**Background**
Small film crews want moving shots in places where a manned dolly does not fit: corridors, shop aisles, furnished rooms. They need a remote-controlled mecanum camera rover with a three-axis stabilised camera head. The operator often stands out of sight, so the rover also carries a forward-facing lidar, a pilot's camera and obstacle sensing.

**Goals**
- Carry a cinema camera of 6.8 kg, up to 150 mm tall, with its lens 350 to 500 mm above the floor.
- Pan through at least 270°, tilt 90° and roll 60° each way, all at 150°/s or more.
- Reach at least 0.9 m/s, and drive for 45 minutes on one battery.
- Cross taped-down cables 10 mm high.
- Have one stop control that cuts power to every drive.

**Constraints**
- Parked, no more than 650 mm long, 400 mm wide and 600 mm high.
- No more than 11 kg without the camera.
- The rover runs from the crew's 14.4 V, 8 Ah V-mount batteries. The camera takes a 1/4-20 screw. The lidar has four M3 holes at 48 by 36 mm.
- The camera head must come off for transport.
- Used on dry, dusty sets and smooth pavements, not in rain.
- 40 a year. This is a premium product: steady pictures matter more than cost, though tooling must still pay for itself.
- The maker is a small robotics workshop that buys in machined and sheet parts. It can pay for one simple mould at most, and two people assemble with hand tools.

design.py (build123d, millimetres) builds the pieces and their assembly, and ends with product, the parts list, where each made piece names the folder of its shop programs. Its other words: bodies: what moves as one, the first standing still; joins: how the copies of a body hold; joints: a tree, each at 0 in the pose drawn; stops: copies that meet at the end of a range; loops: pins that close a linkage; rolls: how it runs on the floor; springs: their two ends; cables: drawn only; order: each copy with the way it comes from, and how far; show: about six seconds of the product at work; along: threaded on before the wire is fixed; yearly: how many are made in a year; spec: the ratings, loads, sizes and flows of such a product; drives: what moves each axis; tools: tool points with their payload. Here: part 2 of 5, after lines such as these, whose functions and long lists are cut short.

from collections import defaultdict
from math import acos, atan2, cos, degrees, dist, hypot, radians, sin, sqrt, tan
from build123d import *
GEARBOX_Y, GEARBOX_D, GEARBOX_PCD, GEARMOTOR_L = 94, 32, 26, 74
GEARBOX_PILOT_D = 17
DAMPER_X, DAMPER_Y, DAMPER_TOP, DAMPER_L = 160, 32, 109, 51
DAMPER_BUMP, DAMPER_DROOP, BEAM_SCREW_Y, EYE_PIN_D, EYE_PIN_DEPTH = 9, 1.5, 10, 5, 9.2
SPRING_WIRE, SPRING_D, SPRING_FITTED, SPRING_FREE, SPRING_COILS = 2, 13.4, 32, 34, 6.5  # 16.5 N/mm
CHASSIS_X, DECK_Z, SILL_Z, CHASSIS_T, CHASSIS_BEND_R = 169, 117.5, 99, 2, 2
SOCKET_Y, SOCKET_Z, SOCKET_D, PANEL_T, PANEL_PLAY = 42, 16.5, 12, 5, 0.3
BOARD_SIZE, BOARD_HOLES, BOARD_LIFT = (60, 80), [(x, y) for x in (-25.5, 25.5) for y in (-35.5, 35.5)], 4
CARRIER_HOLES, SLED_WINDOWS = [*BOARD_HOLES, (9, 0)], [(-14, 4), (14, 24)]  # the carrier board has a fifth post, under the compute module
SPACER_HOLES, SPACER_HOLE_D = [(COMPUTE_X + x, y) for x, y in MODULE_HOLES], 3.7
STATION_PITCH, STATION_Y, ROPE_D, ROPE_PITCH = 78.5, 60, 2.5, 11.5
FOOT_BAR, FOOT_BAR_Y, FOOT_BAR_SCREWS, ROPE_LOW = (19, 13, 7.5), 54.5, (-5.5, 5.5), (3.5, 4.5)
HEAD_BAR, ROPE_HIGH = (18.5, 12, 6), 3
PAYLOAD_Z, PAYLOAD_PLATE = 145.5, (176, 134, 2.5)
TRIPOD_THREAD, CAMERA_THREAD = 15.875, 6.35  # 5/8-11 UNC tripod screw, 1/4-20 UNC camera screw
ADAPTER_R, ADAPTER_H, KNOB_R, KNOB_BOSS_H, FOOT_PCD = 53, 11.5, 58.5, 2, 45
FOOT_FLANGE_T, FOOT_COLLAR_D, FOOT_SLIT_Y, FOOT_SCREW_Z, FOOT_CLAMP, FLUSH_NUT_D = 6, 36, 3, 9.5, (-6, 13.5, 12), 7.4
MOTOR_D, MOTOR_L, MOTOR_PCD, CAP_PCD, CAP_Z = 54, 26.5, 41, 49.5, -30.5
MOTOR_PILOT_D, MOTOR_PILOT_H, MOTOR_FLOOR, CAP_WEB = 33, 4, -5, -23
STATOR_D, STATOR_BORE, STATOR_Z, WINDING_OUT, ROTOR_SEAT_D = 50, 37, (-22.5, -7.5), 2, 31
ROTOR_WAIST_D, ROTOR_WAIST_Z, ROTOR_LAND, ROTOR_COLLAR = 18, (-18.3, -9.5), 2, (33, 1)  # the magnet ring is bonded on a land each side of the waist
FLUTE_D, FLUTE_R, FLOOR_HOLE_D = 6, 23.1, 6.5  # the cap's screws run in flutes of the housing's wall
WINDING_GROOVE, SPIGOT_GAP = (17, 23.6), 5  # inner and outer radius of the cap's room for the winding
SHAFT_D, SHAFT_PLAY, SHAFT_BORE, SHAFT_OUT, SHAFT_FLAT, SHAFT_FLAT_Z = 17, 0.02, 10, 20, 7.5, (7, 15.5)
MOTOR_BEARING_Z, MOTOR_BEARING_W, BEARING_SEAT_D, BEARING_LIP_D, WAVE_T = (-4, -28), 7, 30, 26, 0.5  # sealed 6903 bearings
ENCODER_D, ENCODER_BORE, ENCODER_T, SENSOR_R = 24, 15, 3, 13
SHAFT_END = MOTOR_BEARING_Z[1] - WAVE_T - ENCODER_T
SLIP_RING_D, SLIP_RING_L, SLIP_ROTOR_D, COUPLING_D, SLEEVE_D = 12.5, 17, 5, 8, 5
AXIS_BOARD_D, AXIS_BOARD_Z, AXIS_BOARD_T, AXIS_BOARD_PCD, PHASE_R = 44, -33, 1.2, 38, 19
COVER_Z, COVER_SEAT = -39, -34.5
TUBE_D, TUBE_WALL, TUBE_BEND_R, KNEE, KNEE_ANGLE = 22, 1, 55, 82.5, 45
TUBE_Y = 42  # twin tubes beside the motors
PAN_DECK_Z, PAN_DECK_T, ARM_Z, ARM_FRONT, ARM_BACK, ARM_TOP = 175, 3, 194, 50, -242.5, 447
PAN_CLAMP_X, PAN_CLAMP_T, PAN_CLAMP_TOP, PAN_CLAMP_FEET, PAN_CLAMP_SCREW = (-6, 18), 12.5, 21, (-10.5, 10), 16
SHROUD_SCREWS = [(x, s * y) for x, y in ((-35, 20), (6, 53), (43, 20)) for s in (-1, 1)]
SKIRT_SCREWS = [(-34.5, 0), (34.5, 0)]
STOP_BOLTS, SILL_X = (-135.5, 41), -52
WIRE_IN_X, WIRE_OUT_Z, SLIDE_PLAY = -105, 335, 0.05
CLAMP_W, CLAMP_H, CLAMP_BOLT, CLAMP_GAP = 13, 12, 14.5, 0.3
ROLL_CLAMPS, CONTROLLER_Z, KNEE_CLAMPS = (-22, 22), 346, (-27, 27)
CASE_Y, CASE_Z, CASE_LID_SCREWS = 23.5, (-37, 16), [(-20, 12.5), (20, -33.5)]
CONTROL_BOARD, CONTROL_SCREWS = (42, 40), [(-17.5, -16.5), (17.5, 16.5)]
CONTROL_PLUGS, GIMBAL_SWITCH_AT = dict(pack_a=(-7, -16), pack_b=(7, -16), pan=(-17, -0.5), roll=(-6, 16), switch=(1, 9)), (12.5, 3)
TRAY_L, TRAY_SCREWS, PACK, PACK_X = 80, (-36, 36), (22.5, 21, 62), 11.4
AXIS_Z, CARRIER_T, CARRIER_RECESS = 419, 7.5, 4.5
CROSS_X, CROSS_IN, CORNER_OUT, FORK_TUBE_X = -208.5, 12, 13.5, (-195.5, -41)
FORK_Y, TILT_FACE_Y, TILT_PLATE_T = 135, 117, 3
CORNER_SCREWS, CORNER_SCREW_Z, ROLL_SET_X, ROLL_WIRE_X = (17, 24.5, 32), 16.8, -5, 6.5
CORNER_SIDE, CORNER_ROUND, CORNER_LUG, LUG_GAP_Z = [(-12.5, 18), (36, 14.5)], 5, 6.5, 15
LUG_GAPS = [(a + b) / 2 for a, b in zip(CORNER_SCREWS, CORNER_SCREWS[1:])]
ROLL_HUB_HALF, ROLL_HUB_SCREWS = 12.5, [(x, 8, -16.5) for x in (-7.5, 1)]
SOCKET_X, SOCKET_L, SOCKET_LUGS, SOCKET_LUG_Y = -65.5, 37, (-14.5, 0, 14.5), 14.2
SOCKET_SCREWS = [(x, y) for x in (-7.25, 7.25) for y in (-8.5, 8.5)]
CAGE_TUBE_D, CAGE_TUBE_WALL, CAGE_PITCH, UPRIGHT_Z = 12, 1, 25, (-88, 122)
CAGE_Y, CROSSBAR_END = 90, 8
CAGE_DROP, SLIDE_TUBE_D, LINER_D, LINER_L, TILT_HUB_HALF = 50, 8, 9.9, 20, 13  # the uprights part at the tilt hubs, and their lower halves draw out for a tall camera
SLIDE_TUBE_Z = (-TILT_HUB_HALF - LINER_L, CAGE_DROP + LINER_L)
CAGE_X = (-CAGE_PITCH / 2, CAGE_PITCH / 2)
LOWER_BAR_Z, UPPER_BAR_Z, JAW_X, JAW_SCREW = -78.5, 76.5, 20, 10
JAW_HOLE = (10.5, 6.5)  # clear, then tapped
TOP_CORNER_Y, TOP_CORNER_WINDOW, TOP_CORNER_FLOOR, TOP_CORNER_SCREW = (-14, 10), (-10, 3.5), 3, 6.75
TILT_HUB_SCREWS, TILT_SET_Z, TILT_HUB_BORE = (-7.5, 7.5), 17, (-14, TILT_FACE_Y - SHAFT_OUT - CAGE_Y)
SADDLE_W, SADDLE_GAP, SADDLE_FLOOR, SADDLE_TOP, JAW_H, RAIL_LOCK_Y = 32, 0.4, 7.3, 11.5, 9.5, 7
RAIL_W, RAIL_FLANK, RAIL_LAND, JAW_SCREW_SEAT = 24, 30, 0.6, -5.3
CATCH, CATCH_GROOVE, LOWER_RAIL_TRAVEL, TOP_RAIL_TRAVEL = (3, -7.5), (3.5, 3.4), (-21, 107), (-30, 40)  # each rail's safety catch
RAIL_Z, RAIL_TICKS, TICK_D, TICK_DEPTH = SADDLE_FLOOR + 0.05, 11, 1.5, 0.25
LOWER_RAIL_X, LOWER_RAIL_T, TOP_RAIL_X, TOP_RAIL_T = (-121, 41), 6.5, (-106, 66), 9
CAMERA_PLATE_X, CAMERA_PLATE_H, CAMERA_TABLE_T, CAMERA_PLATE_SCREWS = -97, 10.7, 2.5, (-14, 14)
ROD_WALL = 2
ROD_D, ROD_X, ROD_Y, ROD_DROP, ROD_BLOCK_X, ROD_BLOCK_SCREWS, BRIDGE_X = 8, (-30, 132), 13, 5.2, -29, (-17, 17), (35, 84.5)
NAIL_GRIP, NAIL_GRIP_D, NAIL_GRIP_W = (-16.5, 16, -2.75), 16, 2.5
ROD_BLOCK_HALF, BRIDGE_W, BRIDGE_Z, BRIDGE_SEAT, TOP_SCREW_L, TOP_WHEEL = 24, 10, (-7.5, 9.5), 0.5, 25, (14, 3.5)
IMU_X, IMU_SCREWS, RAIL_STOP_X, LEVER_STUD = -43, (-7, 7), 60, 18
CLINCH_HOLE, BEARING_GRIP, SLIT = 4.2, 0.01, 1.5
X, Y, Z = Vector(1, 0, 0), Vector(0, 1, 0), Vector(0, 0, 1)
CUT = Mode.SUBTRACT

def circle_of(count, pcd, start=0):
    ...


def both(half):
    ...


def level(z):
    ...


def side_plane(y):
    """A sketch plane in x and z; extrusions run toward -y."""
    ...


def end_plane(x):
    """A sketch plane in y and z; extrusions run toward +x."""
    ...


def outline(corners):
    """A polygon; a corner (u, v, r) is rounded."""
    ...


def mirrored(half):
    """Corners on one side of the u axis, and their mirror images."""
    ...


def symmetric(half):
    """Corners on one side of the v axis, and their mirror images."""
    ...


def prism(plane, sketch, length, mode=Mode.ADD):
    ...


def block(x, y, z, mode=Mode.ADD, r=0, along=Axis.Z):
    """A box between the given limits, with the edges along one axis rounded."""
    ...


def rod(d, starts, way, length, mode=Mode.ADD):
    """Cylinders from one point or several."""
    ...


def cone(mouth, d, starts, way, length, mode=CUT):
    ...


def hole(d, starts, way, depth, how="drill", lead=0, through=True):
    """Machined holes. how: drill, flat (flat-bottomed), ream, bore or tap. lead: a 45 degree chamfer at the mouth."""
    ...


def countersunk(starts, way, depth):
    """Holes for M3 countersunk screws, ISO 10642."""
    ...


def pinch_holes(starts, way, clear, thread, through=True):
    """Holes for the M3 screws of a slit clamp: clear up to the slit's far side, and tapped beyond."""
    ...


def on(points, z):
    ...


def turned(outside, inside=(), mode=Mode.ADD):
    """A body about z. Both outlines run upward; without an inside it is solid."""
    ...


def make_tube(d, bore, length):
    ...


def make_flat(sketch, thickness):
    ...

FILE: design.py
def make_pan_foot():
    """Holds the pan motor's shaft still: a T slit lets the collar clamp it, and a set screw keys it."""
    face, (seat_x, y, z), r = PAN_DECK_Z + PAN_DECK_T - PAYLOAD_Z - ADAPTER_H, FOOT_CLAMP, FOOT_COLLAR_D / 2
    top, floor = face - MOTOR_PILOT_H - 0.5, face - SHAFT_OUT
    with BuildPart() as foot:
        turned([(23.9, -1.5, 0.4), (23.9, 0), (52, 0, 0.4), (52, FOOT_FLANGE_T, 0.5), (FOOT_COLLAR_D, FOOT_FLANGE_T), (FOOT_COLLAR_D, top, 0.5)], [(12, -1.5), (12, floor), (SHAFT_D, floor), (SHAFT_D, top, 0.5)])
        hole(4, on(circle_of(3, FOOT_PCD, 60), 0), Z, FOOT_FLANGE_T, "tap")
        hole(4, (-r, 0, FOOT_SCREW_Z), X, r - SHAFT_FLAT, "tap")
        hole(7.5, (-r, y, z), X, r + seat_x, "flat", through=False)
        hole(5, (r, y, z), -X, r - 10, "flat", through=False)
        hole(4, (10, y, z), -X, 10, "tap")
        hole(4.3, (seat_x, y, z), X, -seat_x, through=False)
        block(both(r), (FOOT_SLIT_Y, r), (FOOT_FLANGE_T, FOOT_FLANGE_T + SLIT), CUT)
        block(both(SLIT / 2), (FOOT_SLIT_Y, r), (FOOT_FLANGE_T, top), CUT)
    return foot.part


# ---------------------------------------------------------------- gimbal motor

MOTOR_SCREWS, AXIS_BOARD_SCREWS = circle_of(4, MOTOR_PCD, 45), circle_of(2, AXIS_BOARD_PCD, 90)
CAP_SCREWS, COVER_SCREWS = circle_of(2, CAP_PCD, 45), circle_of(2, CAP_PCD, 135)  # the cap's own screws seat on metal, and stay when the cover comes off
FLUTES, FLOOR_HOLES = circle_of(4, 2 * FLUTE_R, 45), [p for k, p in enumerate(circle_of(16, MOTOR_PCD, 45)) if k % 4]


def make_motor_housing():
    """The front bearing lies half in the pilot, and keeps its grip when the housing is hot."""
    lip, seat_d, step = MOTOR_BEARING_Z[0] + MOTOR_BEARING_W, BEARING_SEAT_D - 2 * BEARING_GRIP, STATOR_D - 0.8
    with BuildPart() as housing:
        turned([(MOTOR_D, -MOTOR_L, 0.3), (MOTOR_D, 0, 0.5), (MOTOR_PILOT_D, 0), (MOTOR_PILOT_D, MOTOR_PILOT_H, 0.4)],
               [(STATOR_D, -MOTOR_L, 0.4), (STATOR_D, STATOR_Z[1]), (step, STATOR_Z[1]), (step, MOTOR_FLOOR), (seat_d, MOTOR_FLOOR, 0.3), (seat_d, lip), (BEARING_LIP_D, lip), (BEARING_LIP_D, MOTOR_PILOT_H)])
        rod(FLUTE_D, on(FLUTES, -MOTOR_L), Z, MOTOR_L + MOTOR_FLOOR, CUT)
        hole(3, on(MOTOR_SCREWS, 0), -Z, -MOTOR_FLOOR, "tap")
        hole(2.5, on(CAP_SCREWS, 0), -Z, -MOTOR_FLOOR, "tap")
        hole(FLOOR_HOLE_D, on(FLOOR_HOLES, 0), -Z, -MOTOR_FLOOR)  # lightening, closed by the plate that carries the motor
    return housing.part


def make_motor_cap():
    """Closes the housing on a long spigot, holds the rear bearing and its wave washer, and carries the axis board on its rim."""
    floor, seat_d = MOTOR_BEARING_Z[1] - WAVE_T, BEARING_SEAT_D + 0.03
    with BuildPart() as cap:
        turned([(AXIS_BOARD_D, AXIS_BOARD_Z, 0.3), (AXIS_BOARD_D, CAP_Z), (MOTOR_D, CAP_Z, 0.3), (MOTOR_D, -MOTOR_L, 0.3), (STATOR_D - 0.03, -MOTOR_L), (STATOR_D - 0.03, CAP_WEB, 0.3)],
               [(33.5, AXIS_BOARD_Z), (33.5, CAP_Z), (BEARING_LIP_D, CAP_Z), (BEARING_LIP_D, floor), (seat_d, floor), (seat_d, CAP_WEB, 0.3)])
        with BuildSketch(level(-MOTOR_L)):
            Circle(WINDING_GROOVE[1])
            Circle(WINDING_GROOVE[0], mode=CUT)
            with PolarLocations(STATOR_D / 2, 4, 45):
                Rectangle(SPIGOT_GAP, SPIGOT_GAP)
        extrude(amount=MOTOR_L + CAP_WEB, mode=CUT)
        hole(2.7, on(CAP_SCREWS, CAP_Z), Z, -MOTOR_L - CAP_Z)
        hole(2.5, on(COVER_SCREWS, CAP_Z), Z, -MOTOR_L - CAP_Z, "tap")
        hole(2, on(AXIS_BOARD_SCREWS, AXIS_BOARD_Z), Z, -MOTOR_L - AXIS_BOARD_Z, "tap")
        hole(9, (PHASE_R, 0, AXIS_BOARD_Z), Z, CAP_Z - AXIS_BOARD_Z, "flat", through=False)
        hole(3.5, (PHASE_R, 0, CAP_Z), Z, -MOTOR_L - CAP_Z, "flat")  # for the leads of phases and thermistor
    return cap.part


def make_motor_shaft():
    """Hollow for slip ring and wires. It runs without a step from the front bearing to the hub; the flat takes a set screw."""
    front, rear, magnet = MOTOR_BEARING_Z[0], MOTOR_BEARING_Z[1] + MOTOR_BEARING_W, SHAFT_END + ENCODER_T
    journal, rotor_seat, nose, capsule = SHAFT_D + BEARING_GRIP, ROTOR_SEAT_D - 0.04, SHAFT_D - SHAFT_PLAY, SHAFT_END + SLIP_RING_L
    (low, high), collar_d, collar_z = ROTOR_WAIST_Z, ROTOR_COLLAR[0], STATOR_Z[1] + ROTOR_COLLAR[1]
    with BuildPart() as shaft:
        turned([(ENCODER_BORE - 0.04, SHAFT_END, 0.3), (ENCODER_BORE - 0.04, magnet), (journal, magnet, 0.4), (journal, rear), (19.4, rear), (19.4, low - ROTOR_LAND), (rotor_seat, low - ROTOR_LAND, 0.4),
                (rotor_seat, low), (ROTOR_WAIST_D, low), (ROTOR_WAIST_D, high), (rotor_seat, high), (rotor_seat, STATOR_Z[1]), (collar_d, STATOR_Z[1]), (collar_d, collar_z), (21, collar_z), (21, front),
                (nose, front), (nose, SHAFT_OUT, 0.5)],
               [(SLIP_RING_D, SHAFT_END, 0.3), (SLIP_RING_D, capsule), (SHAFT_BORE, capsule), (SHAFT_BORE, SHAFT_OUT, 0.5)])
        block((SHAFT_FLAT, SHAFT_D), both(SHAFT_D), SHAFT_FLAT_Z, CUT)
    return shaft.part


def make_steel_motor_shaft():
    """The same shaft for pan and roll, whose loads hang far out from the bearings."""
    return make_motor_shaft()


def motor_cover(boss_d, boss_z):
    """A cup over the axis board, with a hollow boss over the slip ring."""
    with BuildPart() as cover:
        turned([(boss_d, boss_z, 0.8), (boss_d, COVER_Z), (47, COVER_Z), (MOTOR_D, COVER_Z + 2), (MOTOR_D, CAP_Z)],
               [(0, boss_z), (0, boss_z + 1.4), (boss_d - 4, boss_z + 1.4), (boss_d - 4, COVER_Z + 1.4), (44.4, COVER_Z + 1.4), (44.4, CAP_Z, 0.3)])
        for k in range(4):
            spoke = Rot(0, 0, 45 + 90 * k)
            prism(Plane(spoke * Pos(0, 0, COVER_Z + 0.5)), outline(mirrored([(21, 3.4), (22.3, 5)])), AXIS_BOARD_Z - AXIS_BOARD_T - 0.8 - COVER_Z)
            prism(Plane(spoke * Pos(0, 0, COVER_SEAT - 8)), outline(mirrored([(CAP_PCD / 2 - 2.35, 2.45, 2), (MOTOR_D, 2.45)])), 8, CUT)
        for angle in (45, 225):
            prism(Plane(Rot(0, 0, angle) * Pos(0, 0, COVER_SEAT - 1.5)), outline(mirrored([(AXIS_BOARD_D / 2 - 1, 2.45), (MOTOR_D, 2.45)])), 8, CUT)
        for angle in (135, 315):  # the seats are forked, which leaves no thin web outside the screws to crack
            with BuildSketch(Plane(Rot(0, 0, angle) * Pos(CAP_PCD / 2 + 2, 0, COVER_SEAT))):
                SlotCenterToCenter(4, 2.8)
            extrude(amount=CAP_Z - COVER_SEAT, mode=CUT)
        block((-MOTOR_D, -20), both(3.5), (COVER_Z + 1.4, CAP_Z), CUT)  # cable way
    return cover.part


def guard_hoop(foot_z, top_z, half_span, y):
    """A thin bow over the back of a motor."""
    shape = [(-half_span - 1.5, foot_z), (-half_span, top_z, 2), (half_span, top_z, 2), (half_span + 1.5, foot_z)]
    opening = [(-half_span, foot_z), (1.3 - half_span, top_z + 1.4, 1), (half_span - 1.3, top_z + 1.4, 1), (half_span, foot_z)]
    with BuildSketch() as bow:
        add(outline(shape))
        add(outline(opening), mode=CUT)
    prism(side_plane(y + 1.5), bow.sketch, 3)


def make_pan_cover():
    with BuildPart() as cover:
        add(motor_cover(20, COVER_Z - 1.5))
        for y in both(13):
            guard_hoop(COVER_Z + 0.5, COVER_Z - 3.5, 11.5, y)
        block((-MOTOR_D, -23.5), both(3.5), (COVER_Z, CAP_Z), CUT)  # the cable way runs out through the rim's bevel
    return cover.part


def make_roll_cover():
    """Its -x side hangs down, and shields the plug of the arm's cable."""
    with BuildPart() as cover:
        add(motor_cover(22, COVER_Z - 4))
        for y in both(13.5):
            guard_hoop(COVER_Z + 0.5, COVER_Z - 9, 13, y)
        prism(side_plane(7), outline([(-18, COVER_Z + 0.5), (-18, COVER_Z - 3, 1.5), (-39, COVER_Z - 2.5, 1), (-39, COVER_Z + 0.5), (-31, COVER_Z + 1), (-31, CAP_Z - 0.5), (-25, CAP_Z - 0.5), (-25, COVER_Z + 0.5)]), 14)
        block((-MOTOR_D, -20), both(3.5), (COVER_Z + 1.4, CAP_Z), CUT)
    return cover.part


def tilt_cover(up):
    """The round cover, with the frame that reaches back over the fork's socket. up: the sense of y that points up."""
    frame = [(-13, 24), (-44.5, 24, 2), (-51, 1.5), (-70, 1.5), (-70, -12.5), (-55, -12.5), (-38.5, -24, 2), (-13, -24)]
    window = [(-41.5, -15.5, 1.5), (-41.5, 19, 3), (-28, 19, 1), (-28, -15.5, 1)]
    flip = lambda corners: outline([(c[0], up * c[1], *c[2:]) for c in corners])
    face = COVER_Z + 1.4
    with BuildPart() as wing:
        prism(level(face), flip(frame), 3.6)
        prism(level(face), flip(window), 3.6, CUT)
        block((-38.5, -20), both(13.5), (face - 0.8, -6), r=1.5)
        rod(12, (-27.5, 0, face), -Z, 2)
        block((-39, -20), both(11.5), (face + 0.8, -6), CUT)
        block((-30, -20), both(2), (face, -6), CUT)
        rod(MOTOR_D + 0.6, (0, 0, CAP_Z), Z, MOTOR_L, CUT)
        rod(MOTOR_D - 2, (0, 0, face), Z, MOTOR_L, CUT)
        rod(7, on([*CAP_SCREWS, *COVER_SCREWS], CAP_Z), -Z, 12, CUT)
    with BuildPart() as cover:
        add(motor_cover(26, COVER_Z - 2.5))
        add(wing.part)
        turned([(14.4, COVER_Z - 2.5), (14, COVER_Z - 2.1)], [(11.6, COVER_Z - 2.5), (12, COVER_Z - 2.1)], CUT)
    return cover.part


def make_tilt_cover_right():
    return tilt_cover(-1)


def make_tilt_cover_left():
    return tilt_cover(1)


def make_axis_board():
    with BuildPart() as board:
        with BuildSketch():
            Circle(AXIS_BOARD_D / 2)
            Circle(COUPLING_D / 2, mode=CUT)
            with Locations(*AXIS_BOARD_SCREWS):
                Circle(1.1, mode=CUT)
        extrude(amount=AXIS_BOARD_T)
    return board.part


def rectangular_board(size, holes, hole_d):
    with BuildPart() as board:
        with BuildSketch():
            RectangleRounded(*size, 2)
            with Locations(*holes):
                Circle(hole_d / 2, mode=CUT)
        extrude(amount=1.6)
    return board.part


def make_power_board():
    return rectangular_board(BOARD_SIZE, BOARD_HOLES, 3.2)


def make_carrier_board():
    with BuildPart() as board:
        add(rectangular_board(BOARD_SIZE, CARRIER_HOLES, 3.2))
        rod(SPACER_HOLE_D, on(SPACER_HOLES, 0), Z, 1.6, CUT)
    return board.part


def make_gimbal_board():
    return rectangular_board(CONTROL_BOARD, CONTROL_SCREWS, 2.4)


# ---------------------------------------------------------------- pan arm

ARM_PATH = [(ARM_FRONT, ARM_Z), (ARM_BACK + KNEE, ARM_Z), (ARM_BACK, ARM_Z + KNEE), (ARM_BACK, ARM_TOP)]
PAN_CLAMP_SCREWS = [(x, s * (TUBE_Y + dy)) for x in PAN_CLAMP_X for s in (-1, 1) for dy in PAN_CLAMP_FEET]


def pan_deck_outline():
    with BuildSketch() as deck:
        with Locations((5.5, 0)):
            RectangleRounded(91, 2 * TUBE_Y + 31, 6)  # an adapter knob unscrews when the deck's back is turned to it
        Circle(MOTOR_PILOT_D / 2 + 0.1, mode=CUT)
        with Locations(*((x, y) for x in (-28, 39) for y in both(41))):
            RectangleRounded(14, 20, 4, mode=CUT)
    return deck.sketch


def make_pan_deck():
    with BuildPart() as deck:
        extrude(pan_deck_outline(), amount=PAN_DECK_T)
        countersunk(on([*MOTOR_SCREWS, *PAN_CLAMP_SCREWS], 0), Z, PAN_DECK_T)
        hole(3, on([*SHROUD_SCREWS, *SKIRT_SCREWS], 0), Z, PAN_DECK_T, "tap")
    return deck.part


def make_pan_skirt():
    """Hangs under the deck, and turns inside the knobs, just over the pan foot's flange."""
    hem = PAYLOAD_Z + ADAPTER_H + 6.5 - PAN_DECK_Z
    with BuildPart() as skirt:
        turned([(52, hem), (52, -6), (54, -6), (68, -3.4), (79, -3.4), (79, -0.8), (76.5, -0.8), (76.5, 0)], [(49, hem), (49, -4.5), (60, -2), (60, 0)])
        rod(3.4, on(SKIRT_SCREWS, 0), -Z, 2, CUT)
        rod(6.2, on(SKIRT_SCREWS, -2), -Z, 4, CUT)
        block((-27, -24), both(2.4), (hem, -6.1), CUT)  # for the foot's set screw
        rod(5, (-40, FOOT_CLAMP[1], PAYLOAD_Z + ADAPTER_H + FOOT_CLAMP[2] - PAN_DECK_Z - 0.5), X, 25, CUT)  # for the key of its clamp screw
    return skirt.part


def make_pan_clamp():
    """Origin on the tube's axis; x points outward, y up. Slackened, it lets the arm slide for balance."""
    floor, half, out = PAN_DECK_Z + PAN_DECK_T - ARM_Z, PAN_CLAMP_T / 2, PAN_CLAMP_SCREW + 6.5
    with BuildPart() as clamp:
        prism(level(-half), outline([(-13.5, floor), (out - 2, floor), (out, floor + 2), (out, -3.5), (out - 2.5, 0, 4.2), (out, 3.5), (out, PAN_CLAMP_TOP - 2.5), (out - 2.5, PAN_CLAMP_TOP), (8, PAN_CLAMP_TOP), (-4, 13.5), (-13.5, 6, 5)]), PAN_CLAMP_T)
        hole(TUBE_D + SLIDE_PLAY, (0, 0, half), -Z, PAN_CLAMP_T, "bore", 0.4)
        hole(4, (PAN_CLAMP_SCREW, floor, 0), Y, -floor, "tap")
        hole(4.3, (PAN_CLAMP_SCREW, PAN_CLAMP_TOP, 0), -Y, PAN_CLAMP_TOP, through=False)
        hole(3, [(x, floor, 0) for x in PAN_CLAMP_FEET], Y, 6, "tap", through=False)
        block((0, out), both(0.75), both(half), CUT)
    return clamp.part

def make_pan_shroud():
    """Slotted cheeks, front wall and nose round the pan motor; origin under the deck."""
    cheek, top, floor = TUBE_Y + 15.8, 28, PAN_DECK_T
    slots = [((-31, -24.5), (7, 10.5)), ((-18, -14.5), (7, 10.5)), ((26.5, 30.5), (7, 10.5)), ((33, 43), (7, 10.5)), ((-36, -15), (13.8, 15)), ((27, 47), (13.8, 15)), ((-31, -23), (20, 25))]
    with BuildPart() as shroud:
        for s in (-1, 1):
            prism(side_plane(s * (cheek + 1) + 1), outline([(-39, 0), (51, 0), (54, 8), (54, top, 1.5), (-42, top, 3), (-42, 8)]), 2)
            block((33, 44), (s * cheek, s * (cheek + 4)), (17.5, 24), r=1.5, along=Axis.Y)
            block(PAN_CLAMP_X, (s * (cheek - 9), s * cheek), (floor, floor + 2))
            for x in (0.8, 9.4):
                prism(end_plane(x), outline([(s * (cheek - 7), floor + 2), (s * cheek, floor + 2), (s * cheek, top - 4), (s * (cheek - 2.5), floor + 8)]), 1.8)
        block((51.5, 53.5), both(cheek), (floor + 4, top))
        block((37, 52), both(cheek), (floor, floor + 2))
        block((50, 52), both(cheek), (floor, floor + 6))
        block((SILL_X, -30), both(cheek - 25), (floor, floor + 2), r=2)
        block((SILL_X, SILL_X + 10), both(TUBE_Y + 6), (floor, floor + 4.5), r=2)  # the rear stop bolts end the arm's slide here
        block((-40, -36), both(cheek), (floor, floor + 2))
        prism(level(floor), outline(mirrored([(52, 13), (69, 9, 3)])), 19)
        prism(level(floor), outline(mirrored([(52, 11), (65, 8, 4)])), 23)
        block((51, 62.5), both(7), (floor + 2, floor + 20), CUT, r=2)
        for y in both(TUBE_Y):  # the tubes and their front stop bolts slide through the wall
            axis, r = ARM_Z - PAN_DECK_Z, TUBE_D / 2 + 0.6
            prism(end_plane(36), outline([(y - r, top + 1), (y - r, axis - r, r - 0.1), (y + r, axis - r, r - 0.1), (y + r, top + 1)]), 19, CUT)
            block((36, 55), (y - 4, y + 4), (floor + 1.3, axis), CUT)
        for x, z in slots:
            block(x, both(cheek + 2), z, CUT, r=0.5, along=Axis.Y)
        for x in PAN_CLAMP_X:
            block((x - PAN_CLAMP_T / 2 - 0.3, x + PAN_CLAMP_T / 2 + 0.3), both(cheek + 2), (floor - 0.3, top), CUT)
        rod(3.4, on(SHROUD_SCREWS, floor), Z, 2, CUT)
        rod(4, on(SKIRT_SCREWS, floor), Z, 2, CUT)  # room for the screws' tips
    return shroud.part


def pan_tube(wired):
    """Origin at its front end."""
    with BuildPart() as tube:
        with BuildLine(Plane.XZ):
            FilletPolyline([(x - ARM_FRONT, z - ARM_Z) for x, z in ARM_PATH], radius=TUBE_BEND_R)
        with BuildSketch(Plane.YZ):
            Circle(TUBE_D / 2)
            Circle(TUBE_D / 2 - TUBE_WALL, mode=CUT)
        sweep()
        rod(3.2, [(x - ARM_FRONT, 0, -TUBE_D) for x in STOP_BOLTS], Z, 2 * TUBE_D, CUT)
        if wired:
            rod(SLEEVE_D, [(WIRE_IN_X - ARM_FRONT, 0, 0), (ARM_BACK - ARM_FRONT, 0, WIRE_OUT_Z - ARM_Z)], -Y, TUBE_D, CUT)
    return tube.part


def make_pan_tube():
    return pan_tube(False)


def make_wired_pan_tube():
    return pan_tube(True)


def clamp_half(how):
    """Half of a split tube clamp, on the +x side of the tube's axis."""
    edge = CLAMP_BOLT + 3.5
    with BuildPart() as half:
        prism(level(-CLAMP_W / 2), outline(mirrored([(CLAMP_GAP, edge), (3.5, edge), (4.5, edge - 0.8), (8, edge - 0.8), (9, edge), (CLAMP_H, edge, 1)])), CLAMP_W)
        rod(TUBE_D, (0, 0, -CLAMP_W / 2), Z, CLAMP_W, CUT)
        hole(3 if how == "tap" else 3.2, [(CLAMP_H, y, 0) for y in both(CLAMP_BOLT)], -X, CLAMP_H - CLAMP_GAP, how)
    return half.part


def make_clamp_cap():
    return clamp_half("drill")


def make_clamp_saddle():
    return clamp_half("tap")


CLAMP_BOLTS = [s * TUBE_Y + y for s in (-1, 1) for y in both(CLAMP_BOLT)]


def make_roll_carrier():
    """Joins the two tubes in front of their clamps, and pilots the roll motor. z runs forward, y up."""
    end, top = TUBE_Y + 18, ROLL_CLAMPS[1] + CLAMP_W / 2
    half = [(10, -39, 3), (10, -top, 4.2), (end, -top, 2), (end, -15, 2), (34, -15, 6), (34, 15, 6), (end, 15, 2), (end, top, 2)]
    with BuildPart() as carrier:
        prism(level(0), outline(symmetric(half)), CARRIER_T)
        rod(MOTOR_D + 0.1, (0, 0, 0), Z, CARRIER_RECESS, CUT)
        rod(MOTOR_PILOT_D + 0.4, (0, 0, 0), Z, CARRIER_T, CUT)
        hole(3, [(x, y, 0) for x in CLAMP_BOLTS for y in ROLL_CLAMPS], Z, CARRIER_T, "tap")
        countersunk(on(MOTOR_SCREWS, CARRIER_T), -Z, CARRIER_T - CARRIER_RECESS)
    return carrier.part


CASE_D = 21
CONTROL_BOARD_AT = (0, sum(CASE_Z) / 2, 4)


def make_controller_case():
    """Lies between the tubes, on the backs of their clamps. z runs forward, y up."""
    low, high = CASE_Z
    bosses = [(x, y + CONTROL_BOARD_AT[1]) for x, y in CONTROL_SCREWS]
    with BuildPart() as case:
        block(both(CASE_Y), CASE_Z, (-1.5, CASE_D), r=3)
        block(both(CASE_Y - 1.5), (low + 1.5, high - 1.5), (0, CASE_D), CUT, r=1.5)
        block(both(TUBE_Y + 18), both(CLAMP_W / 2), (-1.5, 0), r=2)
        block(both(14), (low + 5, low + 22), (-4, -1.5), r=3)
        block(both(14), (high - 4, high), (-4, -1.5), r=1.5)
        rod(3.4, [(x, 0, 0) for x in CLAMP_BOLTS], -Z, 1.5, CUT)
        rod(5, on(bosses, 0), Z, CONTROL_BOARD_AT[2])
        rod(1.7, on(bosses, CONTROL_BOARD_AT[2]), -Z, 5.5, CUT)
        rod(5.5, on(CASE_LID_SCREWS, 0), Z, CASE_D)
        rod(1.7, on(CASE_LID_SCREWS, CASE_D), -Z, 7, CUT)
        notch, pan = (CLAMP_H - 2.5, CASE_D), WIRE_OUT_Z - CONTROLLER_Z  # the leads lie in notches that the lid closes
        block((CASE_Y - 1.5, CASE_Y), (pan - 2.5, pan + 2.5), notch, CUT)
        for plug, wall in (("pack_a", (low, low + 1.5)), ("pack_b", (low, low + 1.5)), ("roll", (high - 1.5, high))):
            block([CONTROL_PLUGS[plug][0] + x for x in both(3)], wall, notch, CUT)
    return case.part


def controller_lid_outline():
    with BuildSketch() as lid:
        with Locations((0, sum(CASE_Z) / 2)):
            RectangleRounded(2 * CASE_Y, CASE_Z[1] - CASE_Z[0], 3)
        with Locations(*CASE_LID_SCREWS):
            Circle(1.2, mode=CUT)
        with Locations(GIMBAL_SWITCH_AT):
            Circle((SOCKET_D + PANEL_PLAY) / 2, mode=CUT)
    return lid.sketch


def make_controller_lid():
    return make_flat(controller_lid_outline(), 1)


def make_battery_tray():
    """Holds the gimbal's two packs between the slanting tubes, with a wall between them; y runs along the tubes."""
    with BuildPart() as tray:
        block(both(CASE_Y), both(TRAY_L / 2), (-1.5, PACK[0]), r=3)
        for x in both(PACK_X):
            block([x + dx for dx in both(PACK[1] / 2 + 0.3)], both(PACK[2] / 2 + 0.3), (0, PACK[0]), CUT)
        for y in KNEE_CLAMPS:
            block(both(TUBE_Y - CLAMP_BOLT + 3.5), (y - CLAMP_W / 2, y + CLAMP_W / 2), (-1.5, 0), r=2)
        rod(3.4, [(x, y, 0) for x in both(TUBE_Y - CLAMP_BOLT) for y in KNEE_CLAMPS], -Z, 1.5, CUT)
        for s in (-1, 1):
            block((s * 4, s * 21), (TRAY_SCREWS[0] - 2.2, TRAY_SCREWS[0] + 2.7), (0, PACK[0]), CUT, r=1)
            block([s * PACK_X + x for x in both(6.5)], (PACK[2] / 2, TRAY_L / 2), (CLAMP_H - 5, PACK[0]), CUT)  # a pack lifts out with its XT30 plug in
        rod(4, [(0, y, PACK[0]) for y in TRAY_SCREWS], -Z, 5.5, CUT)
    return tray.part


def battery_lid_outline():
    with BuildSketch() as lid:
        RectangleRounded(2 * CASE_Y, TRAY_L, 3)
        with Locations(*((0, y) for y in TRAY_SCREWS)):
            Circle(1.7, mode=CUT)
        with GridLocations(2 * PACK_X, 0, 2, 1):
            SlotOverall(44, 10, rotation=90, mode=CUT)
    return lid.sketch


def make_battery_lid():
    return make_flat(battery_lid_outline(), 1)


# ---------------------------------------------------------------- roll fork

GLUED_TUBE = TUBE_D + 0.1


def make_roll_hub():
    """Two screws close its slit on the roll shaft, and a set screw keys it; the two cross tubes are bonded into its ends."""
    half, end, seat_y = ROLL_HUB_HALF, 32, ROLL_HUB_SCREWS[0][1]
    shape = [(9, 19.5, 6), (end, 13.5), (end, -13.5), (11, -19, 6.5), (7, -22, 3)]
    with BuildPart() as hub:
        prism(end_plane(-half), outline(symmetric(shape)), 2 * half)
        hole(SHAFT_D, (-half, 0, 0), X, 2 * half, "bore", 0.5)
        for s in (-1, 1):
            hole(GLUED_TUBE, (0, s * end, 0), -s * Y, end - CROSS_IN, "bore", 0.3, through=False)
            hole(SLEEVE_D, (ROLL_WIRE_X, s * CROSS_IN, 0), -s * Y, CROSS_IN - 2, "flat", through=False)  # wire way
        hole(4, (ROLL_SET_X, 0, 19.5), -Z, 19.5 - SHAFT_FLAT, "tap")
        for s in (-1, 1):
            hole(7.5, [(x, s * end, z) for x, _, z in ROLL_HUB_SCREWS], -s * Y, end - seat_y, "flat", through=False)
        hole(4, [(x, -y, z) for x, y, z in ROLL_HUB_SCREWS], Y, seat_y, "tap")
        hole(4.3, ROLL_HUB_SCREWS, -Y, seat_y, through=False)
        block(both(half), both(SLIT / 2), (-22, 0), CUT)
    return hub.part


CROSS_TUBE_L = FORK_Y + CORNER_OUT - CROSS_IN


def make_cross_tube():
    """Aluminium."""
    with BuildPart() as tube:
        add(make_tube(TUBE_D, TUBE_D - 2 * TUBE_WALL, CROSS_TUBE_L))
        hole(9, (TUBE_D / 2, 0, FORK_Y - CROSS_IN), -X, TUBE_WALL + 1.5)  # wire way
    return tube.part


def make_fork_tube():
    return make_tube(TUBE_D, TUBE_D - 2 * TUBE_WALL, FORK_TUBE_X[1] - FORK_TUBE_X[0])


def make_fork_corner():
    """Origin where the tubes' axes cross; z runs outward. Three screws, each in a lug of its own, close the slit on the fork tube."""
    front, lug, floor = CORNER_SIDE[1][0], CORNER_LUG, FORK_TUBE_X[0] - CROSS_X
    with BuildPart() as corner:
        prism(level(-13), outline(mirrored(CORNER_SIDE)), 13 + CORNER_OUT)
        fillet(corner.faces().sort_by(Axis.Z)[-1].edges().filter_by(Axis.Y, reverse=True), CORNER_ROUND)
        block((floor, front), both(lug), (CORNER_OUT, CORNER_SCREW_Z + 3.3))
        hole(GLUED_TUBE, (0, 0, CORNER_OUT), -Z, 13 + CORNER_OUT, "bore")
        hole(TUBE_D, (front, 0, 0), -X, front - floor, "bore", 0.4, through=False)
        hole(12, (floor, 0, 0), -X, 4, "flat", through=False)
        screws = [(x, lug, CORNER_SCREW_Z) for x in CORNER_SCREWS]
        pinch_holes(screws, -Y, lug + SLIT / 2, lug - SLIT / 2)
        block((5, front), both(0.75), (10.5, CORNER_SCREW_Z + 3.3), CUT)
        for x in LUG_GAPS:
            block((x - SLIT / 2, x + SLIT / 2), both(lug), (LUG_GAP_Z, CORNER_SCREW_Z + 3.3), CUT)
    return corner.part


def make_fork_socket():
    """Clamps the fork tube; its flat side, +x, carries the tilt plate. z runs along the tube, y up."""
    flat, r, half, top = FORK_Y - TILT_FACE_Y, 13, SOCKET_L / 2, SOCKET_LUG_Y + 3.3
    with BuildPart() as socket:
        prism(level(-half), outline([(flat, -r), (flat, r), (5, r, 4.2), (5, top), (-5, top), (-5, r - 0.5, 4.2), (-r, 9, 7), (-r, -r, 12.5)]), SOCKET_L)
        pitch = SOCKET_LUGS[1] - SOCKET_LUGS[0]
        for a, b in ((z, z + pitch) for z in (SOCKET_LUGS[0] - pitch, *SOCKET_LUGS)):
            prism(end_plane(-r), outline([(top + 1, a + 1.2), (r + 0.6, a + 4.6, 2.7), (r + 0.6, b - 4.6, 2.7), (top + 1, b - 1.2)]), r + flat, CUT)
        hole(TUBE_D, (0, 0, half), -Z, SOCKET_L, "bore", 0.4)
        screws = [(-5, SOCKET_LUG_Y, z) for z in SOCKET_LUGS]
        hole(6, [(-r, y, z) for _, y, z in screws], X, r - 5, "flat", through=False)
        pinch_holes(screws, X, 5 + SLIT / 2, 7.5 - SLIT / 2)
        hole(3, [(flat, y, z) for z, y in SOCKET_SCREWS], -X, 5.8, "tap", through=False)
        block(both(0.75), (10, top), both(half), CUT)
    return socket.part


def tilt_plate_outline():
    with BuildSketch() as plate:
        add(outline(mirrored([(SOCKET_X - 12, 13, 2), (-52, 13, 3), (-41, 23.5, 3), (0, 23.5)])))
        Circle(MOTOR_D / 2)
        Circle(MOTOR_PILOT_D / 2 + 0.1, mode=CUT)
        for s in (-1, 1):
            add(outline([(-41.5, s * 12, 1), (-39, s * 19, 1), (-28.5, s * 19, 1), (-28.5, s * 12, 1)]), mode=CUT)
        with Locations(*MOTOR_SCREWS, *((SOCKET_X + x, y) for x, y in SOCKET_SCREWS)):
            Circle(1.65, mode=CUT)
    return plate.sketch


def make_tilt_plate():
    return make_flat(tilt_plate_outline(), TILT_PLATE_T)


# ---------------------------------------------------------------- camera cage

def make_upright():
    return make_tube(CAGE_TUBE_D - SLIDE_PLAY, CAGE_TUBE_D - 2 * CAGE_TUBE_WALL, UPRIGHT_Z[1])


def make_lower_upright():
    return make_tube(CAGE_TUBE_D, CAGE_TUBE_D - 2 * CAGE_TUBE_WALL, -TILT_HUB_HALF - UPRIGHT_Z[0])


def make_slide_tube():
    """Carries a lower upright, and slides through the tilt hub into the upright over it."""
    d, length = SLIDE_TUBE_D - SLIDE_PLAY, SLIDE_TUBE_Z[1] - SLIDE_TUBE_Z[0]
    return make_sleeve([(d, 0, 0.5), (d, length, 0.5)], SLIDE_TUBE_D - 2 * CAGE_TUBE_WALL)


def make_tube_liner():
    """One bonds the slide tube into the lower upright. One on its top runs in the upright, and stops on the hub."""
    return make_sleeve([(LINER_D, 0, 0.5), (LINER_D, LINER_L, 0.5)], SLIDE_TUBE_D)


def make_crossbar():
    return make_tube(CAGE_TUBE_D, CAGE_TUBE_D - 2 * CAGE_TUBE_WALL, 2 * (CAGE_Y - CROSSBAR_END))


def make_tilt_hub():
    """Sits on the tilt shaft. Its upper jaws clamp two uprights, its lower jaws their slide tubes. z runs outward from their plane, y up."""
    half, (inner, floor), top = TILT_HUB_HALF, TILT_HUB_BORE, TILT_FACE_Y - TILT_PLATE_T - CAGE_Y - 2
    with BuildPart() as hub:
        block(both(JAW_X), both(half), (inner, floor + 0.5), r=2)
        rod(2 * half - 1, (0, 0, floor), Z, top - floor)
        hole(SHAFT_D, (0, 0, top), -Z, top - floor, "bore", 0.5, through=False)
        hole(SLEEVE_D, (0, 0, inner), Z, floor - inner)
        hole(CAGE_TUBE_D, [(x, half, 0) for x in CAGE_X], -Y, half, "bore", 0.3, through=False)
        hole(SLIDE_TUBE_D, [(x, -half, 0) for x in CAGE_X], Y, half, "ream", 0.3)
        hole(4, (0, half - 0.5, TILT_SET_Z), -Y, half - 0.5 - SHAFT_FLAT, "tap")
        for s in (-1, 1):
            screws = [(s * JAW_X, y, -JAW_SCREW) for y in TILT_HUB_SCREWS]
            pinch_holes(screws, -s * X, *JAW_HOLE, through=False)
            block((s * CAGE_X[1] - 0.75, s * CAGE_X[1] + 0.75), both(half), (inner, 0), CUT)
            block((s * (CAGE_X[1] + SLIT / 2), s * JAW_X), (0, SLIT), (inner, top), CUT)  # parts the upper jaw from the lower
    return hub.part


def cage_corner(span, screw_y):
    """Clamps two uprights; two crossbars are bonded into it. z runs outward, y up."""
    (low, high), inner, outer = span, -CROSSBAR_END - 12, JAW_SCREW + 4
    with BuildPart() as corner:
        prism(side_plane(high), outline([(-JAW_X, outer, 1), (-JAW_X, inner), (-5, inner), (-5, -6, 4.2), (5, -6, 4.2), (5, inner), (JAW_X, inner), (JAW_X, outer, 1)]), high - low)
        hole(CAGE_TUBE_D, [(x, high, 0) for x in CAGE_X], -Y, high - low, "ream", 0.3)
        hole(CAGE_TUBE_D + 0.1, [(x, 0, inner) for x in CAGE_X], Z, -inner - CROSSBAR_END, "flat", 0.3, through=False)
        for s in (-1, 1):
            pinch_holes((s * JAW_X, screw_y, JAW_SCREW), -s * X, *JAW_HOLE, through=False)
            block((s * CAGE_X[1] - SLIT / 2, s * CAGE_X[1] + SLIT / 2), span, (0, outer), CUT)
    return corner.part


def make_cage_corner():
    return cage_corner(both(10), 0)


def make_top_cage_corner():
    """The uprights show between its two bands; the screws close the upper one."""
    with BuildPart() as corner:
        add(cage_corner(TOP_CORNER_Y, TOP_CORNER_SCREW))
        block(both(JAW_X), TOP_CORNER_WINDOW, (TOP_CORNER_FLOOR, JAW_X), CUT)
    return corner.part


def rail_section(width, height):
    """A dovetail, wide at the bottom, in y and z."""
    top = width / 2 - (height - RAIL_LAND) * tan(radians(RAIL_FLANK))
    return outline([(-width / 2, 0), (width / 2, 0), (width / 2, RAIL_LAND), (top, height), (-top, height), (-width / 2, RAIL_LAND)])


GROOVE_W = RAIL_W + 2 * RAIL_LAND * tan(radians(RAIL_FLANK)) + 0.1


def saddle(corners):
    """Sits on the crossbars, origin between them, and guides a rail in its dovetail."""
    lip = GROOVE_W / 2 - (SADDLE_TOP - SADDLE_FLOOR) * tan(radians(RAIL_FLANK))
    with BuildPart() as body:
        prism(side_plane(SADDLE_W / 2), outline(corners), SADDLE_W)
        rod(CAGE_TUBE_D, [(x, SADDLE_W / 2, 0) for x in CAGE_X], -Y, SADDLE_W, CUT)
        prism(end_plane(-60), outline([(-GROOVE_W / 2, SADDLE_FLOOR), (GROOVE_W / 2, SADDLE_FLOOR), (lip, SADDLE_TOP), (-lip, SADDLE_TOP)]), 120, CUT)
        hole(4, [(0, 0, SADDLE_FLOOR), (0, RAIL_LOCK_Y, SADDLE_FLOOR)], -Z, SADDLE_FLOOR - SADDLE_GAP, "tap")
        hole(3, (*CATCH, SADDLE_FLOOR), -Z, SADDLE_FLOOR - SADDLE_GAP, "tap")
    return body.part


def make_lower_saddle():
    return saddle([(-JAW_X, SADDLE_GAP), (JAW_X, SADDLE_GAP), (JAW_X, SADDLE_TOP), (-JAW_X, SADDLE_TOP)])


STOP_HEAD_D, STOP_WAY_Z = 6.5, 1.8
STOP_WAY_X = (RAIL_STOP_X + TOP_RAIL_TRAVEL[0] - STOP_HEAD_D / 2, 56)


def make_top_saddle():
    """Hangs upside down; its rear wing carries the inertial sensor, and the rail's stop screw runs into its front wing."""
    half = [(JAW_X + 2.5, SADDLE_GAP, 4.2), (JAW_X + 3.5, -3), (JAW_X + 6, -3), (JAW_X + 10, SADDLE_GAP, 4.2), (52.5, SADDLE_GAP), (52.5, SADDLE_FLOOR - 0.3), (JAW_X, SADDLE_FLOOR - 0.3, 4.2), (JAW_X, SADDLE_TOP)]
    with BuildPart() as body:
        add(saddle(symmetric(half)))
        hole(3, [(IMU_X, y, SADDLE_FLOOR - 0.3) for y in IMU_SCREWS], -Z, SADDLE_FLOOR - 0.3 - SADDLE_GAP, "tap")
        block((STOP_WAY_X[0], STOP_WAY_X[1] + 4), both(3.75), (STOP_WAY_Z, SADDLE_TOP), CUT, r=3.5)
    return body.part


def make_saddle_jaw():
    with BuildPart() as jaw:
        prism(side_plane(SADDLE_W / 2), outline([(-JAW_X, -SADDLE_GAP), (-JAW_X, -JAW_H, 5), (JAW_X, -JAW_H, 5), (JAW_X, -SADDLE_GAP)]), SADDLE_W)
        rod(CAGE_TUBE_D, [(x, SADDLE_W / 2, 0) for x in CAGE_X], -Y, SADDLE_W, CUT)
        hole(7.5, (0, 0, -JAW_H), Z, JAW_H + JAW_SCREW_SEAT, "flat", through=False)
        hole(4.3, [(0, 0, -JAW_H), (0, RAIL_LOCK_Y, -JAW_H)], Z, JAW_H - SADDLE_GAP)
        hole(6, (*CATCH, -JAW_H), Z, JAW_H - SADDLE_GAP)
    return jaw.part


def catch_groove(travel):
    """The ends, in x, of the groove in which a saddle's M3 catch screw runs."""
    return CATCH[0] - travel[1] - 1.5, CATCH[0] - travel[0] + 1.5


def rail(span, thickness, windows, travel):
    width, depth = CATCH_GROOVE
    with BuildPart() as bar:
        prism(end_plane(span[0]), rail_section(RAIL_W, thickness), span[1] - span[0])
        for x in windows:
            block(x, both(3.5), (0, thickness), CUT, r=3.2)  # lightening
        block(catch_groove(travel), [CATCH[1] + y for y in both(width / 2)], (0, depth), CUT, r=1.6)
    return bar.part


TICK_X = [LOWER_RAIL_X[0] + (k + 1) * (LOWER_RAIL_X[1] - LOWER_RAIL_X[0]) / (RAIL_TICKS + 1) for k in range(RAIL_TICKS)]
TICK_WAY = Vector(0, sin(radians(RAIL_FLANK)), cos(radians(RAIL_FLANK)))
TICK_FOOT = Vector(0, -RAIL_W / 2, RAIL_LAND) + TICK_WAY.cross(X) * (TICK_DEPTH - TICK_D / 2)


def make_lower_rail():
    with BuildPart() as bar:
        add(rail(LOWER_RAIL_X, LOWER_RAIL_T, [(-72, -44), (-40, -12), (12, 36)], LOWER_RAIL_TRAVEL))
        rod(TICK_D, [TICK_FOOT + x * X - TICK_WAY for x in TICK_X], TICK_WAY, LOWER_RAIL_T + 2, CUT)  # the scale by which a camera's balance is found again
        hole(3, [(CAMERA_PLATE_X + x, 0, LOWER_RAIL_T) for x in CAMERA_PLATE_SCREWS], -Z, LOWER_RAIL_T, "tap")
        hole(6.6, (CAMERA_PLATE_X, 0, LOWER_RAIL_T), -Z, LOWER_RAIL_T)  # for the camera screw's key
    return bar.part


def make_top_rail():
    with BuildPart() as bar:
        add(rail(TOP_RAIL_X, TOP_RAIL_T, [(-101, -54), (-39, -19), (10, 46)], (TOP_RAIL_TRAVEL[0] - 1, TOP_RAIL_TRAVEL[1])))
        block((RAIL_STOP_X - 7, TOP_RAIL_X[1]), both(RAIL_W), (5, TOP_RAIL_T), CUT)
        hole(3, [(ROD_BLOCK_X + x, 0, TOP_RAIL_T) for x in ROD_BLOCK_SCREWS], -Z, TOP_RAIL_T, "tap")
        hole(3, (RAIL_STOP_X, 0, 5), -Z, 5, "tap")
    return bar.part


def make_camera_plate():
    """A riser with a thin table. The camera's 1/4-20 screw is captive in the riser, and is turned through the rail."""
    table = CAMERA_PLATE_H - CAMERA_TABLE_T
    with BuildPart() as plate:
        block(both(21), both(8), (0, table), r=1)
        with BuildSketch(level(table)):
            RectangleRounded(58, 40, 2)
            with Locations(*((x, y) for x in (0, 11) for y in both(21))):
                Circle(3.2, mode=CUT)
        extrude(amount=CAMERA_TABLE_T)
        countersunk([(x, 0, CAMERA_PLATE_H) for x in CAMERA_PLATE_SCREWS], -Z, CAMERA_PLATE_H)
        hole(11, (0, 0, 0), Z, table, "flat", through=False)
        hole(CAMERA_THREAD, (0, 0, CAMERA_PLATE_H), -Z, CAMERA_TABLE_T, "tap")  # the screw is wound through, and then turns freely on its neck
    return plate.part


def make_rod_block():
    """Bolted under the top rail; two rods are bonded into it. Origin on its top."""
    half, depth = ROD_BLOCK_HALF, ROD_BLOCK_X + ROD_BLOCK_HALF - ROD_X[0]
    with BuildPart() as body:
        prism(level(-11), outline(mirrored([(-half, 10, 2), (-9, 10, 4.2), (-5, 19, 2), (half, 19)])), 11)
        hole(ROD_D + 0.1, [(half, y, -ROD_DROP) for y in both(ROD_Y)], -X, depth, "flat", 0.3, through=False)
        hole(3.2, [(x, 0, -11) for x in ROD_BLOCK_SCREWS], Z, 11)
        hole(6, [(x, 0, -11) for x in ROD_BLOCK_SCREWS], Z, 6, "flat", through=False)
        x, out, z = NAIL_GRIP
        rod(NAIL_GRIP_D, [(x, y, z - NAIL_GRIP_W / 2) for y in both(out)], Z, NAIL_GRIP_W, CUT)
    return body.part


def make_accessory_rod():
    return make_tube(ROD_D, ROD_D - 2 * ROD_WALL, ROD_X[1] - ROD_X[0])


def make_rod_bridge():
    """Slides on the two rods; the middle takes the camera's top screw, whose wheel passes under the rail once it is wound down. Origin between the rods."""
    low, high = BRIDGE_Z
    half = [(19, low, 1.5), (19, high, 1), (13, high, 1), (13, 4.8, 1.6), (7.4, 4.8, 1), (7.4, BRIDGE_SEAT, 1.6)]
    with BuildPart() as bridge:
        prism(end_plane(-BRIDGE_W / 2), outline(symmetric(half)), BRIDGE_W)
        hole(ROD_D + 0.1, [(BRIDGE_W / 2, y, 0) for y in both(ROD_Y)], -X, BRIDGE_W, lead=0.3)
        hole(3, (0, -ROD_Y, low), Z, 4, "tap")
        hole(CAMERA_THREAD, (0, 0, low), Z, BRIDGE_SEAT - low, "tap")
    return bridge.part


# ---------------------------------------------------------------- standard parts

SCREW_STANDARDS = {"Cap screw": "ISO4762", "Button screw": "ISO7380", "Countersunk screw": "ISO10642", "Hex bolt": "ISO4017", "Set screw": "ISO4026", "Pan screw": "ISO7045", "Tapping screw": "TAPPING"}
SCREW_HEADS = {("Cap screw", 2.5): (4.5, 2.5), ("Cap screw", 3): (5.5, 3), ("Cap screw", 4): (7, 4), ("Button screw", 3): (5.7, 1.65), ("Button screw", 4): (7.6, 2.2), ("Button screw", 5): (9.5, 2.75),
               ("Pan screw", 2): (4, 1.6), ("Pan screw", 2.5): (5, 2.1), ("Tapping screw", 2.2): (4.2, 1.83)}


def screw_size(name):
    kind, _, size = name.rpartition(" ")
    return kind, *map(float, size.lstrip("M").split("x"))


def hexagon(across, z0, z1, mode=Mode.ADD):
    with BuildSketch() as sketch:
        RegularPolygon(across / 2, 6, major_radius=False)
    prism(level(z0), sketch.sketch, z1 - z0, mode)


def make_screw(name):
    kind, d, length = screw_size(name)
    with BuildPart() as screw:
        rod(d, (0, 0, 0), -Z, length)
        if kind == "Hex bolt":
            hexagon(8, 0, 3.5)
        elif kind == "Countersunk screw":
            cone(6.6, d, [(0, 0, 0)], -Z, 1.8, Mode.ADD)
        elif kind != "Set screw":
            across, high = SCREW_HEADS[kind, d]
            turned([(across, 0), (across, high, 0.3)] if kind == "Cap screw" else [(across, 0), (across, 0.2 * high), (0.8 * across, 0.7 * high), (0.5 * across, high)])
        if kind != "Hex bolt":
            top = screw.part.bounding_box().max.Z
            hexagon(0.5 * d if kind == "Set screw" else 0.65 * d, top - 0.4 * d, top, CUT)
    return screw.part


def make_dome_nut():
    with BuildPart() as nut:
        hexagon(5.5, 0, 2.4)
        turned([(5.2, 2.4), (5.2, 3.6), (4.5, 4.8), (2.8, 5.7), (0.6, 6)])
        rod(3, (0, 0, 0), Z, 3.6, CUT)
    return nut.part


def make_nut(d, across, height):
    with BuildPart() as nut:
        hexagon(across, 0, height)
        rod(d, (0, 0, 0), Z, height, CUT)
    return nut.part


def make_lock_nut():
    """ISO 10511 M4, with a nylon insert."""
    with BuildPart() as nut:
        add(make_nut(4, 7, 3.2))
        turned([(6.6, 3.2), (6.6, 5, 0.5)], [(4, 3.2), (4, 5)])
    return nut.part


def make_turned(outside, inside=()):
    with BuildPart() as part:
        turned(outside, inside)
    return part.part


def make_sleeve(outside, bore):
    return make_turned(outside, [(bore, outside[0][1]), (bore, outside[-1][1])])


def make_clinch_nut():
    return make_sleeve([(CLINCH_HOLE, -0.9), (CLINCH_HOLE, 0), (6.3, 0), (6.3, 1.5)], 3)


def make_insert():
    return make_sleeve([(4, -4), (4, 0)], 3)


# ---------------------------------------------------------------- bought units

def make_gearmotor():
    with BuildPart() as motor:
        turned([(26, -GEARMOTOR_L, 1), (26, -65), (28, -65), (28, -35), (GEARBOX_D, -35, 0.5), (GEARBOX_D, 0, 0.5), (GEARBOX_PILOT_D - 0.03, 0), (GEARBOX_PILOT_D - 0.03, 1)], [(0, -GEARMOTOR_L), (0, -12), (6.05, -12), (6.05, 1)])
        rod(3, on(circle_of(4, GEARBOX_PCD, 45), 0), -Z, 7, CUT)
    return motor.part


def make_gearmotor_shaft():
    with BuildPart() as shaft:
        rod(5.98, (0, 0, -11.9), Z, 25.9)
        block((2.5, 3), both(3), (2, 14), CUT)
    return shaft.part


def damper_eye(z):
    rod(8, (0, -2.5, z), Y, 5)
    rod(EYE_PIN_D + 0.05, (0, -2.5, z), Y, 5, CUT)


def make_damper_body():
    with BuildPart() as body:
        turned([(8, -29), (8, -7), (9, -7), (9, -5, 0.5), (4.5, -5), (4.5, -2.8)], [(3.1, -29), (3.1, -27), (6, -27), (6, -8), (0, -8), (0, -2.8)])
        damper_eye(0)
    return body.part


def make_damper_rod():
    piston, bumper = -27 + DAMPER_DROOP, -29 - DAMPER_BUMP
    with BuildPart() as piston_rod:
        turned([(3, -46), (3, -41), (7, -41), (7, bumper), (3, bumper), (3, piston), (5.9, piston), (5.9, piston + 2)])
    return piston_rod.part


def make_damper_foot():
    with BuildPart() as foot:
        turned([(4.5, 2.8 - DAMPER_L), (4.5, -47), (5.6, -47), (5.6, -45.5), (SPRING_D, -45.5), (SPRING_D, -44), (9, -44), (9, -41)], [(0, 2.8 - DAMPER_L), (0, -46.6), (3, -46.6), (3, -41)])
        damper_eye(-DAMPER_L)
    return foot.part


def make_shoulder_screw():
    with BuildPart() as screw:
        turned([(4, -18), (4, -10), (EYE_PIN_D - 0.02, -10), (EYE_PIN_D - 0.02, 0), (9, 0), (9, 4, 0.4)])
        hexagon(3, 1.5, 4, CUT)
    return screw.part


def make_camera_screw():
    """Origin under its head. Without a camera it is parked in the plate's thread."""
    with BuildPart() as screw:
        turned([(10, 0, 0.4), (10, 3.5), (4.6, 3.5), (4.6, 6.2), (CAMERA_THREAD, 6.2), (CAMERA_THREAD, 10.5, 0.4)])
        hexagon(4, 0, 2.5, CUT)
    return screw.part

def make_wire_rope():
    """One loop, origin on the deck's centre line."""
    high, low = PAYLOAD_Z - PAYLOAD_PLATE[2] - ROPE_HIGH - DECK_Z, (FOOT_BAR_Y + ROPE_LOW[0], ROPE_LOW[1])
    x, y0, y1 = ROPE_PITCH / 2, STATION_Y - HEAD_BAR[1] / 2, STATION_Y + HEAD_BAR[1] / 2 + 0.5
    with BuildPart() as rope:
        with BuildLine():
            for s in (-1, 1):
                Line((s * x, y0, high), (s * x, y1, high))
                Spline((s * x, y1, high), (s * 10.5, y1 + 5.5, high - 5), (s * 14, y1 - 2, low[1] + 5.5), (s * 10, *low), tangents=[(0, 1, 0), (-s, 0, 0)])
            Line((-10, *low), (10, *low))
        with BuildSketch(Plane((x, y0, high), z_dir=Y)):
            Circle(ROPE_D / 2)
        sweep()
    return rope.part


def make_top_screw():
    """Parked in its bridge's thread. Its wheel has a socket, for when it stands under the rail."""
    d, height = TOP_WHEEL
    with BuildPart() as screw:
        turned([(CAMERA_THREAD, -TOP_SCREW_L, 0.8), (CAMERA_THREAD, 0), (d, 0, 0.8), (d, height, 0.4)])
        hexagon(4, 1, height, CUT)
    return screw.part


def make_star_knob():
    with BuildPart() as knob:
        with BuildSketch(level(4)):
            Circle(18)
            with PolarLocations(23.5, 6, start_angle=30):
                Circle(8, mode=CUT)
        extrude(amount=11)
        chamfer(knob.edges().filter_by(GeomType.CIRCLE), 0.8)
        turned([(5, -16), (5, 0), (8, 0), (8, 4)])
    return knob.part


def make_stator():
    """Eighteen wound teeth in a laminated ring, which is notched behind two of them for the cap's screws."""
    low, high = STATOR_Z
    with BuildPart() as stator:
        turned([(STATOR_D - 0.04, low), (STATOR_D - 0.04, high)], [(46.6, low), (46.6, high)])
        with Locations((0, 0, (low + high) / 2)):
            with PolarLocations(STATOR_BORE / 2 + 2.6, 18, 45):
                Box(5.2, 3.4, high - low)
                Box(3.6, 6.2, high - low + 2 * WINDING_OUT)
        rod(2.8, on(CAP_SCREWS, low), Z, high - low, CUT)
    return stator.part


def make_magnet_ring():
    with BuildPart() as ring:
        add(make_tube(ROTOR_SEAT_D + 2.2, ROTOR_SEAT_D, STATOR_Z[1] - STATOR_Z[0]))
        with PolarLocations(17.2, 20):
            Box(1.6, 4.2, STATOR_Z[1] - STATOR_Z[0], align=(Align.CENTER, Align.CENTER, Align.MIN))
    return ring.part


def make_pan_lever():
    with BuildPart() as lever:
        turned([(4, -30), (4, 0), (8.5, 0), (8.5, 5, 0.6)])
        prism(side_plane(3), outline([(0, 2.2), (0, 4.6), (-22, 5.4), (-33, 4.6, 0.8), (-33, 0.5), (-30.5, 0.5), (-29, 2.8)]), 6)
    return lever.part


def make_toggle_lever():
    """The blade folds round the corner of its clamp."""
    with BuildPart() as lever:
        turned([(3, -16), (3, 0), (7.5, 0), (7.5, 3.2, 0.5)])
        block((0, 6.5), both(4), (0.4, 3))
        block((4.2, 6.5), both(4), (-13.5, 3), r=2.5, along=Axis.X)
        for z in ((-10.5, -4.5), (-2.5, 0)):
            block((4.2, 6.5), both(1), z, CUT)
    return lever.part


def make_saddle_lever():
    with BuildPart() as lever:
        with BuildSketch(side_plane(3.5)):
            with BuildLine():
                Polyline((-12, 5), (-13, 0), (13, 0), (12, 5))
                ThreePointArc((12, 5), (0, 8.8), (-12, 6.8))
                Spline((-12, 6.8), (-19, 5.4), (-25.5, 6.8))
                Line((-25.5, 6.8), (-25.5, 5.8))
                Spline((-25.5, 5.8), (-19, 4), (-12, 5))
            make_face()
            with Locations((0, 3.4)):
                SlotOverall(11, 3, mode=CUT)
        extrude(amount=7)
        rod(4, (0, 0, 0), -Z, LEVER_STUD)
    return lever.part


def make_inertial_sensor():
    with BuildPart() as sensor:
        block(both(8), both(11), (0, 2))
        block((-18, 14), both(13), (2, 10.5), r=1.5)
        block((0, 14), both(9), (10.5, 12), r=1.5)
        rod(3.3, [(0, y, 0) for y in IMU_SCREWS], Z, 12, CUT)
        rod(6, [(0, y, 4) for y in IMU_SCREWS], Z, 12, CUT)
    return sensor.part


def make_brick(size, r=1.0, tapped=()):
    """A cased module standing on z = 0, with M3 holes in its underside."""
    with BuildPart() as brick:
        block(both(size[0] / 2), both(size[1] / 2), (0, size[2]), r=r)
        if tapped:
            rod(3, [(x, 0, 0) for x in tapped], Z, 5.5, CUT)
    return brick.part
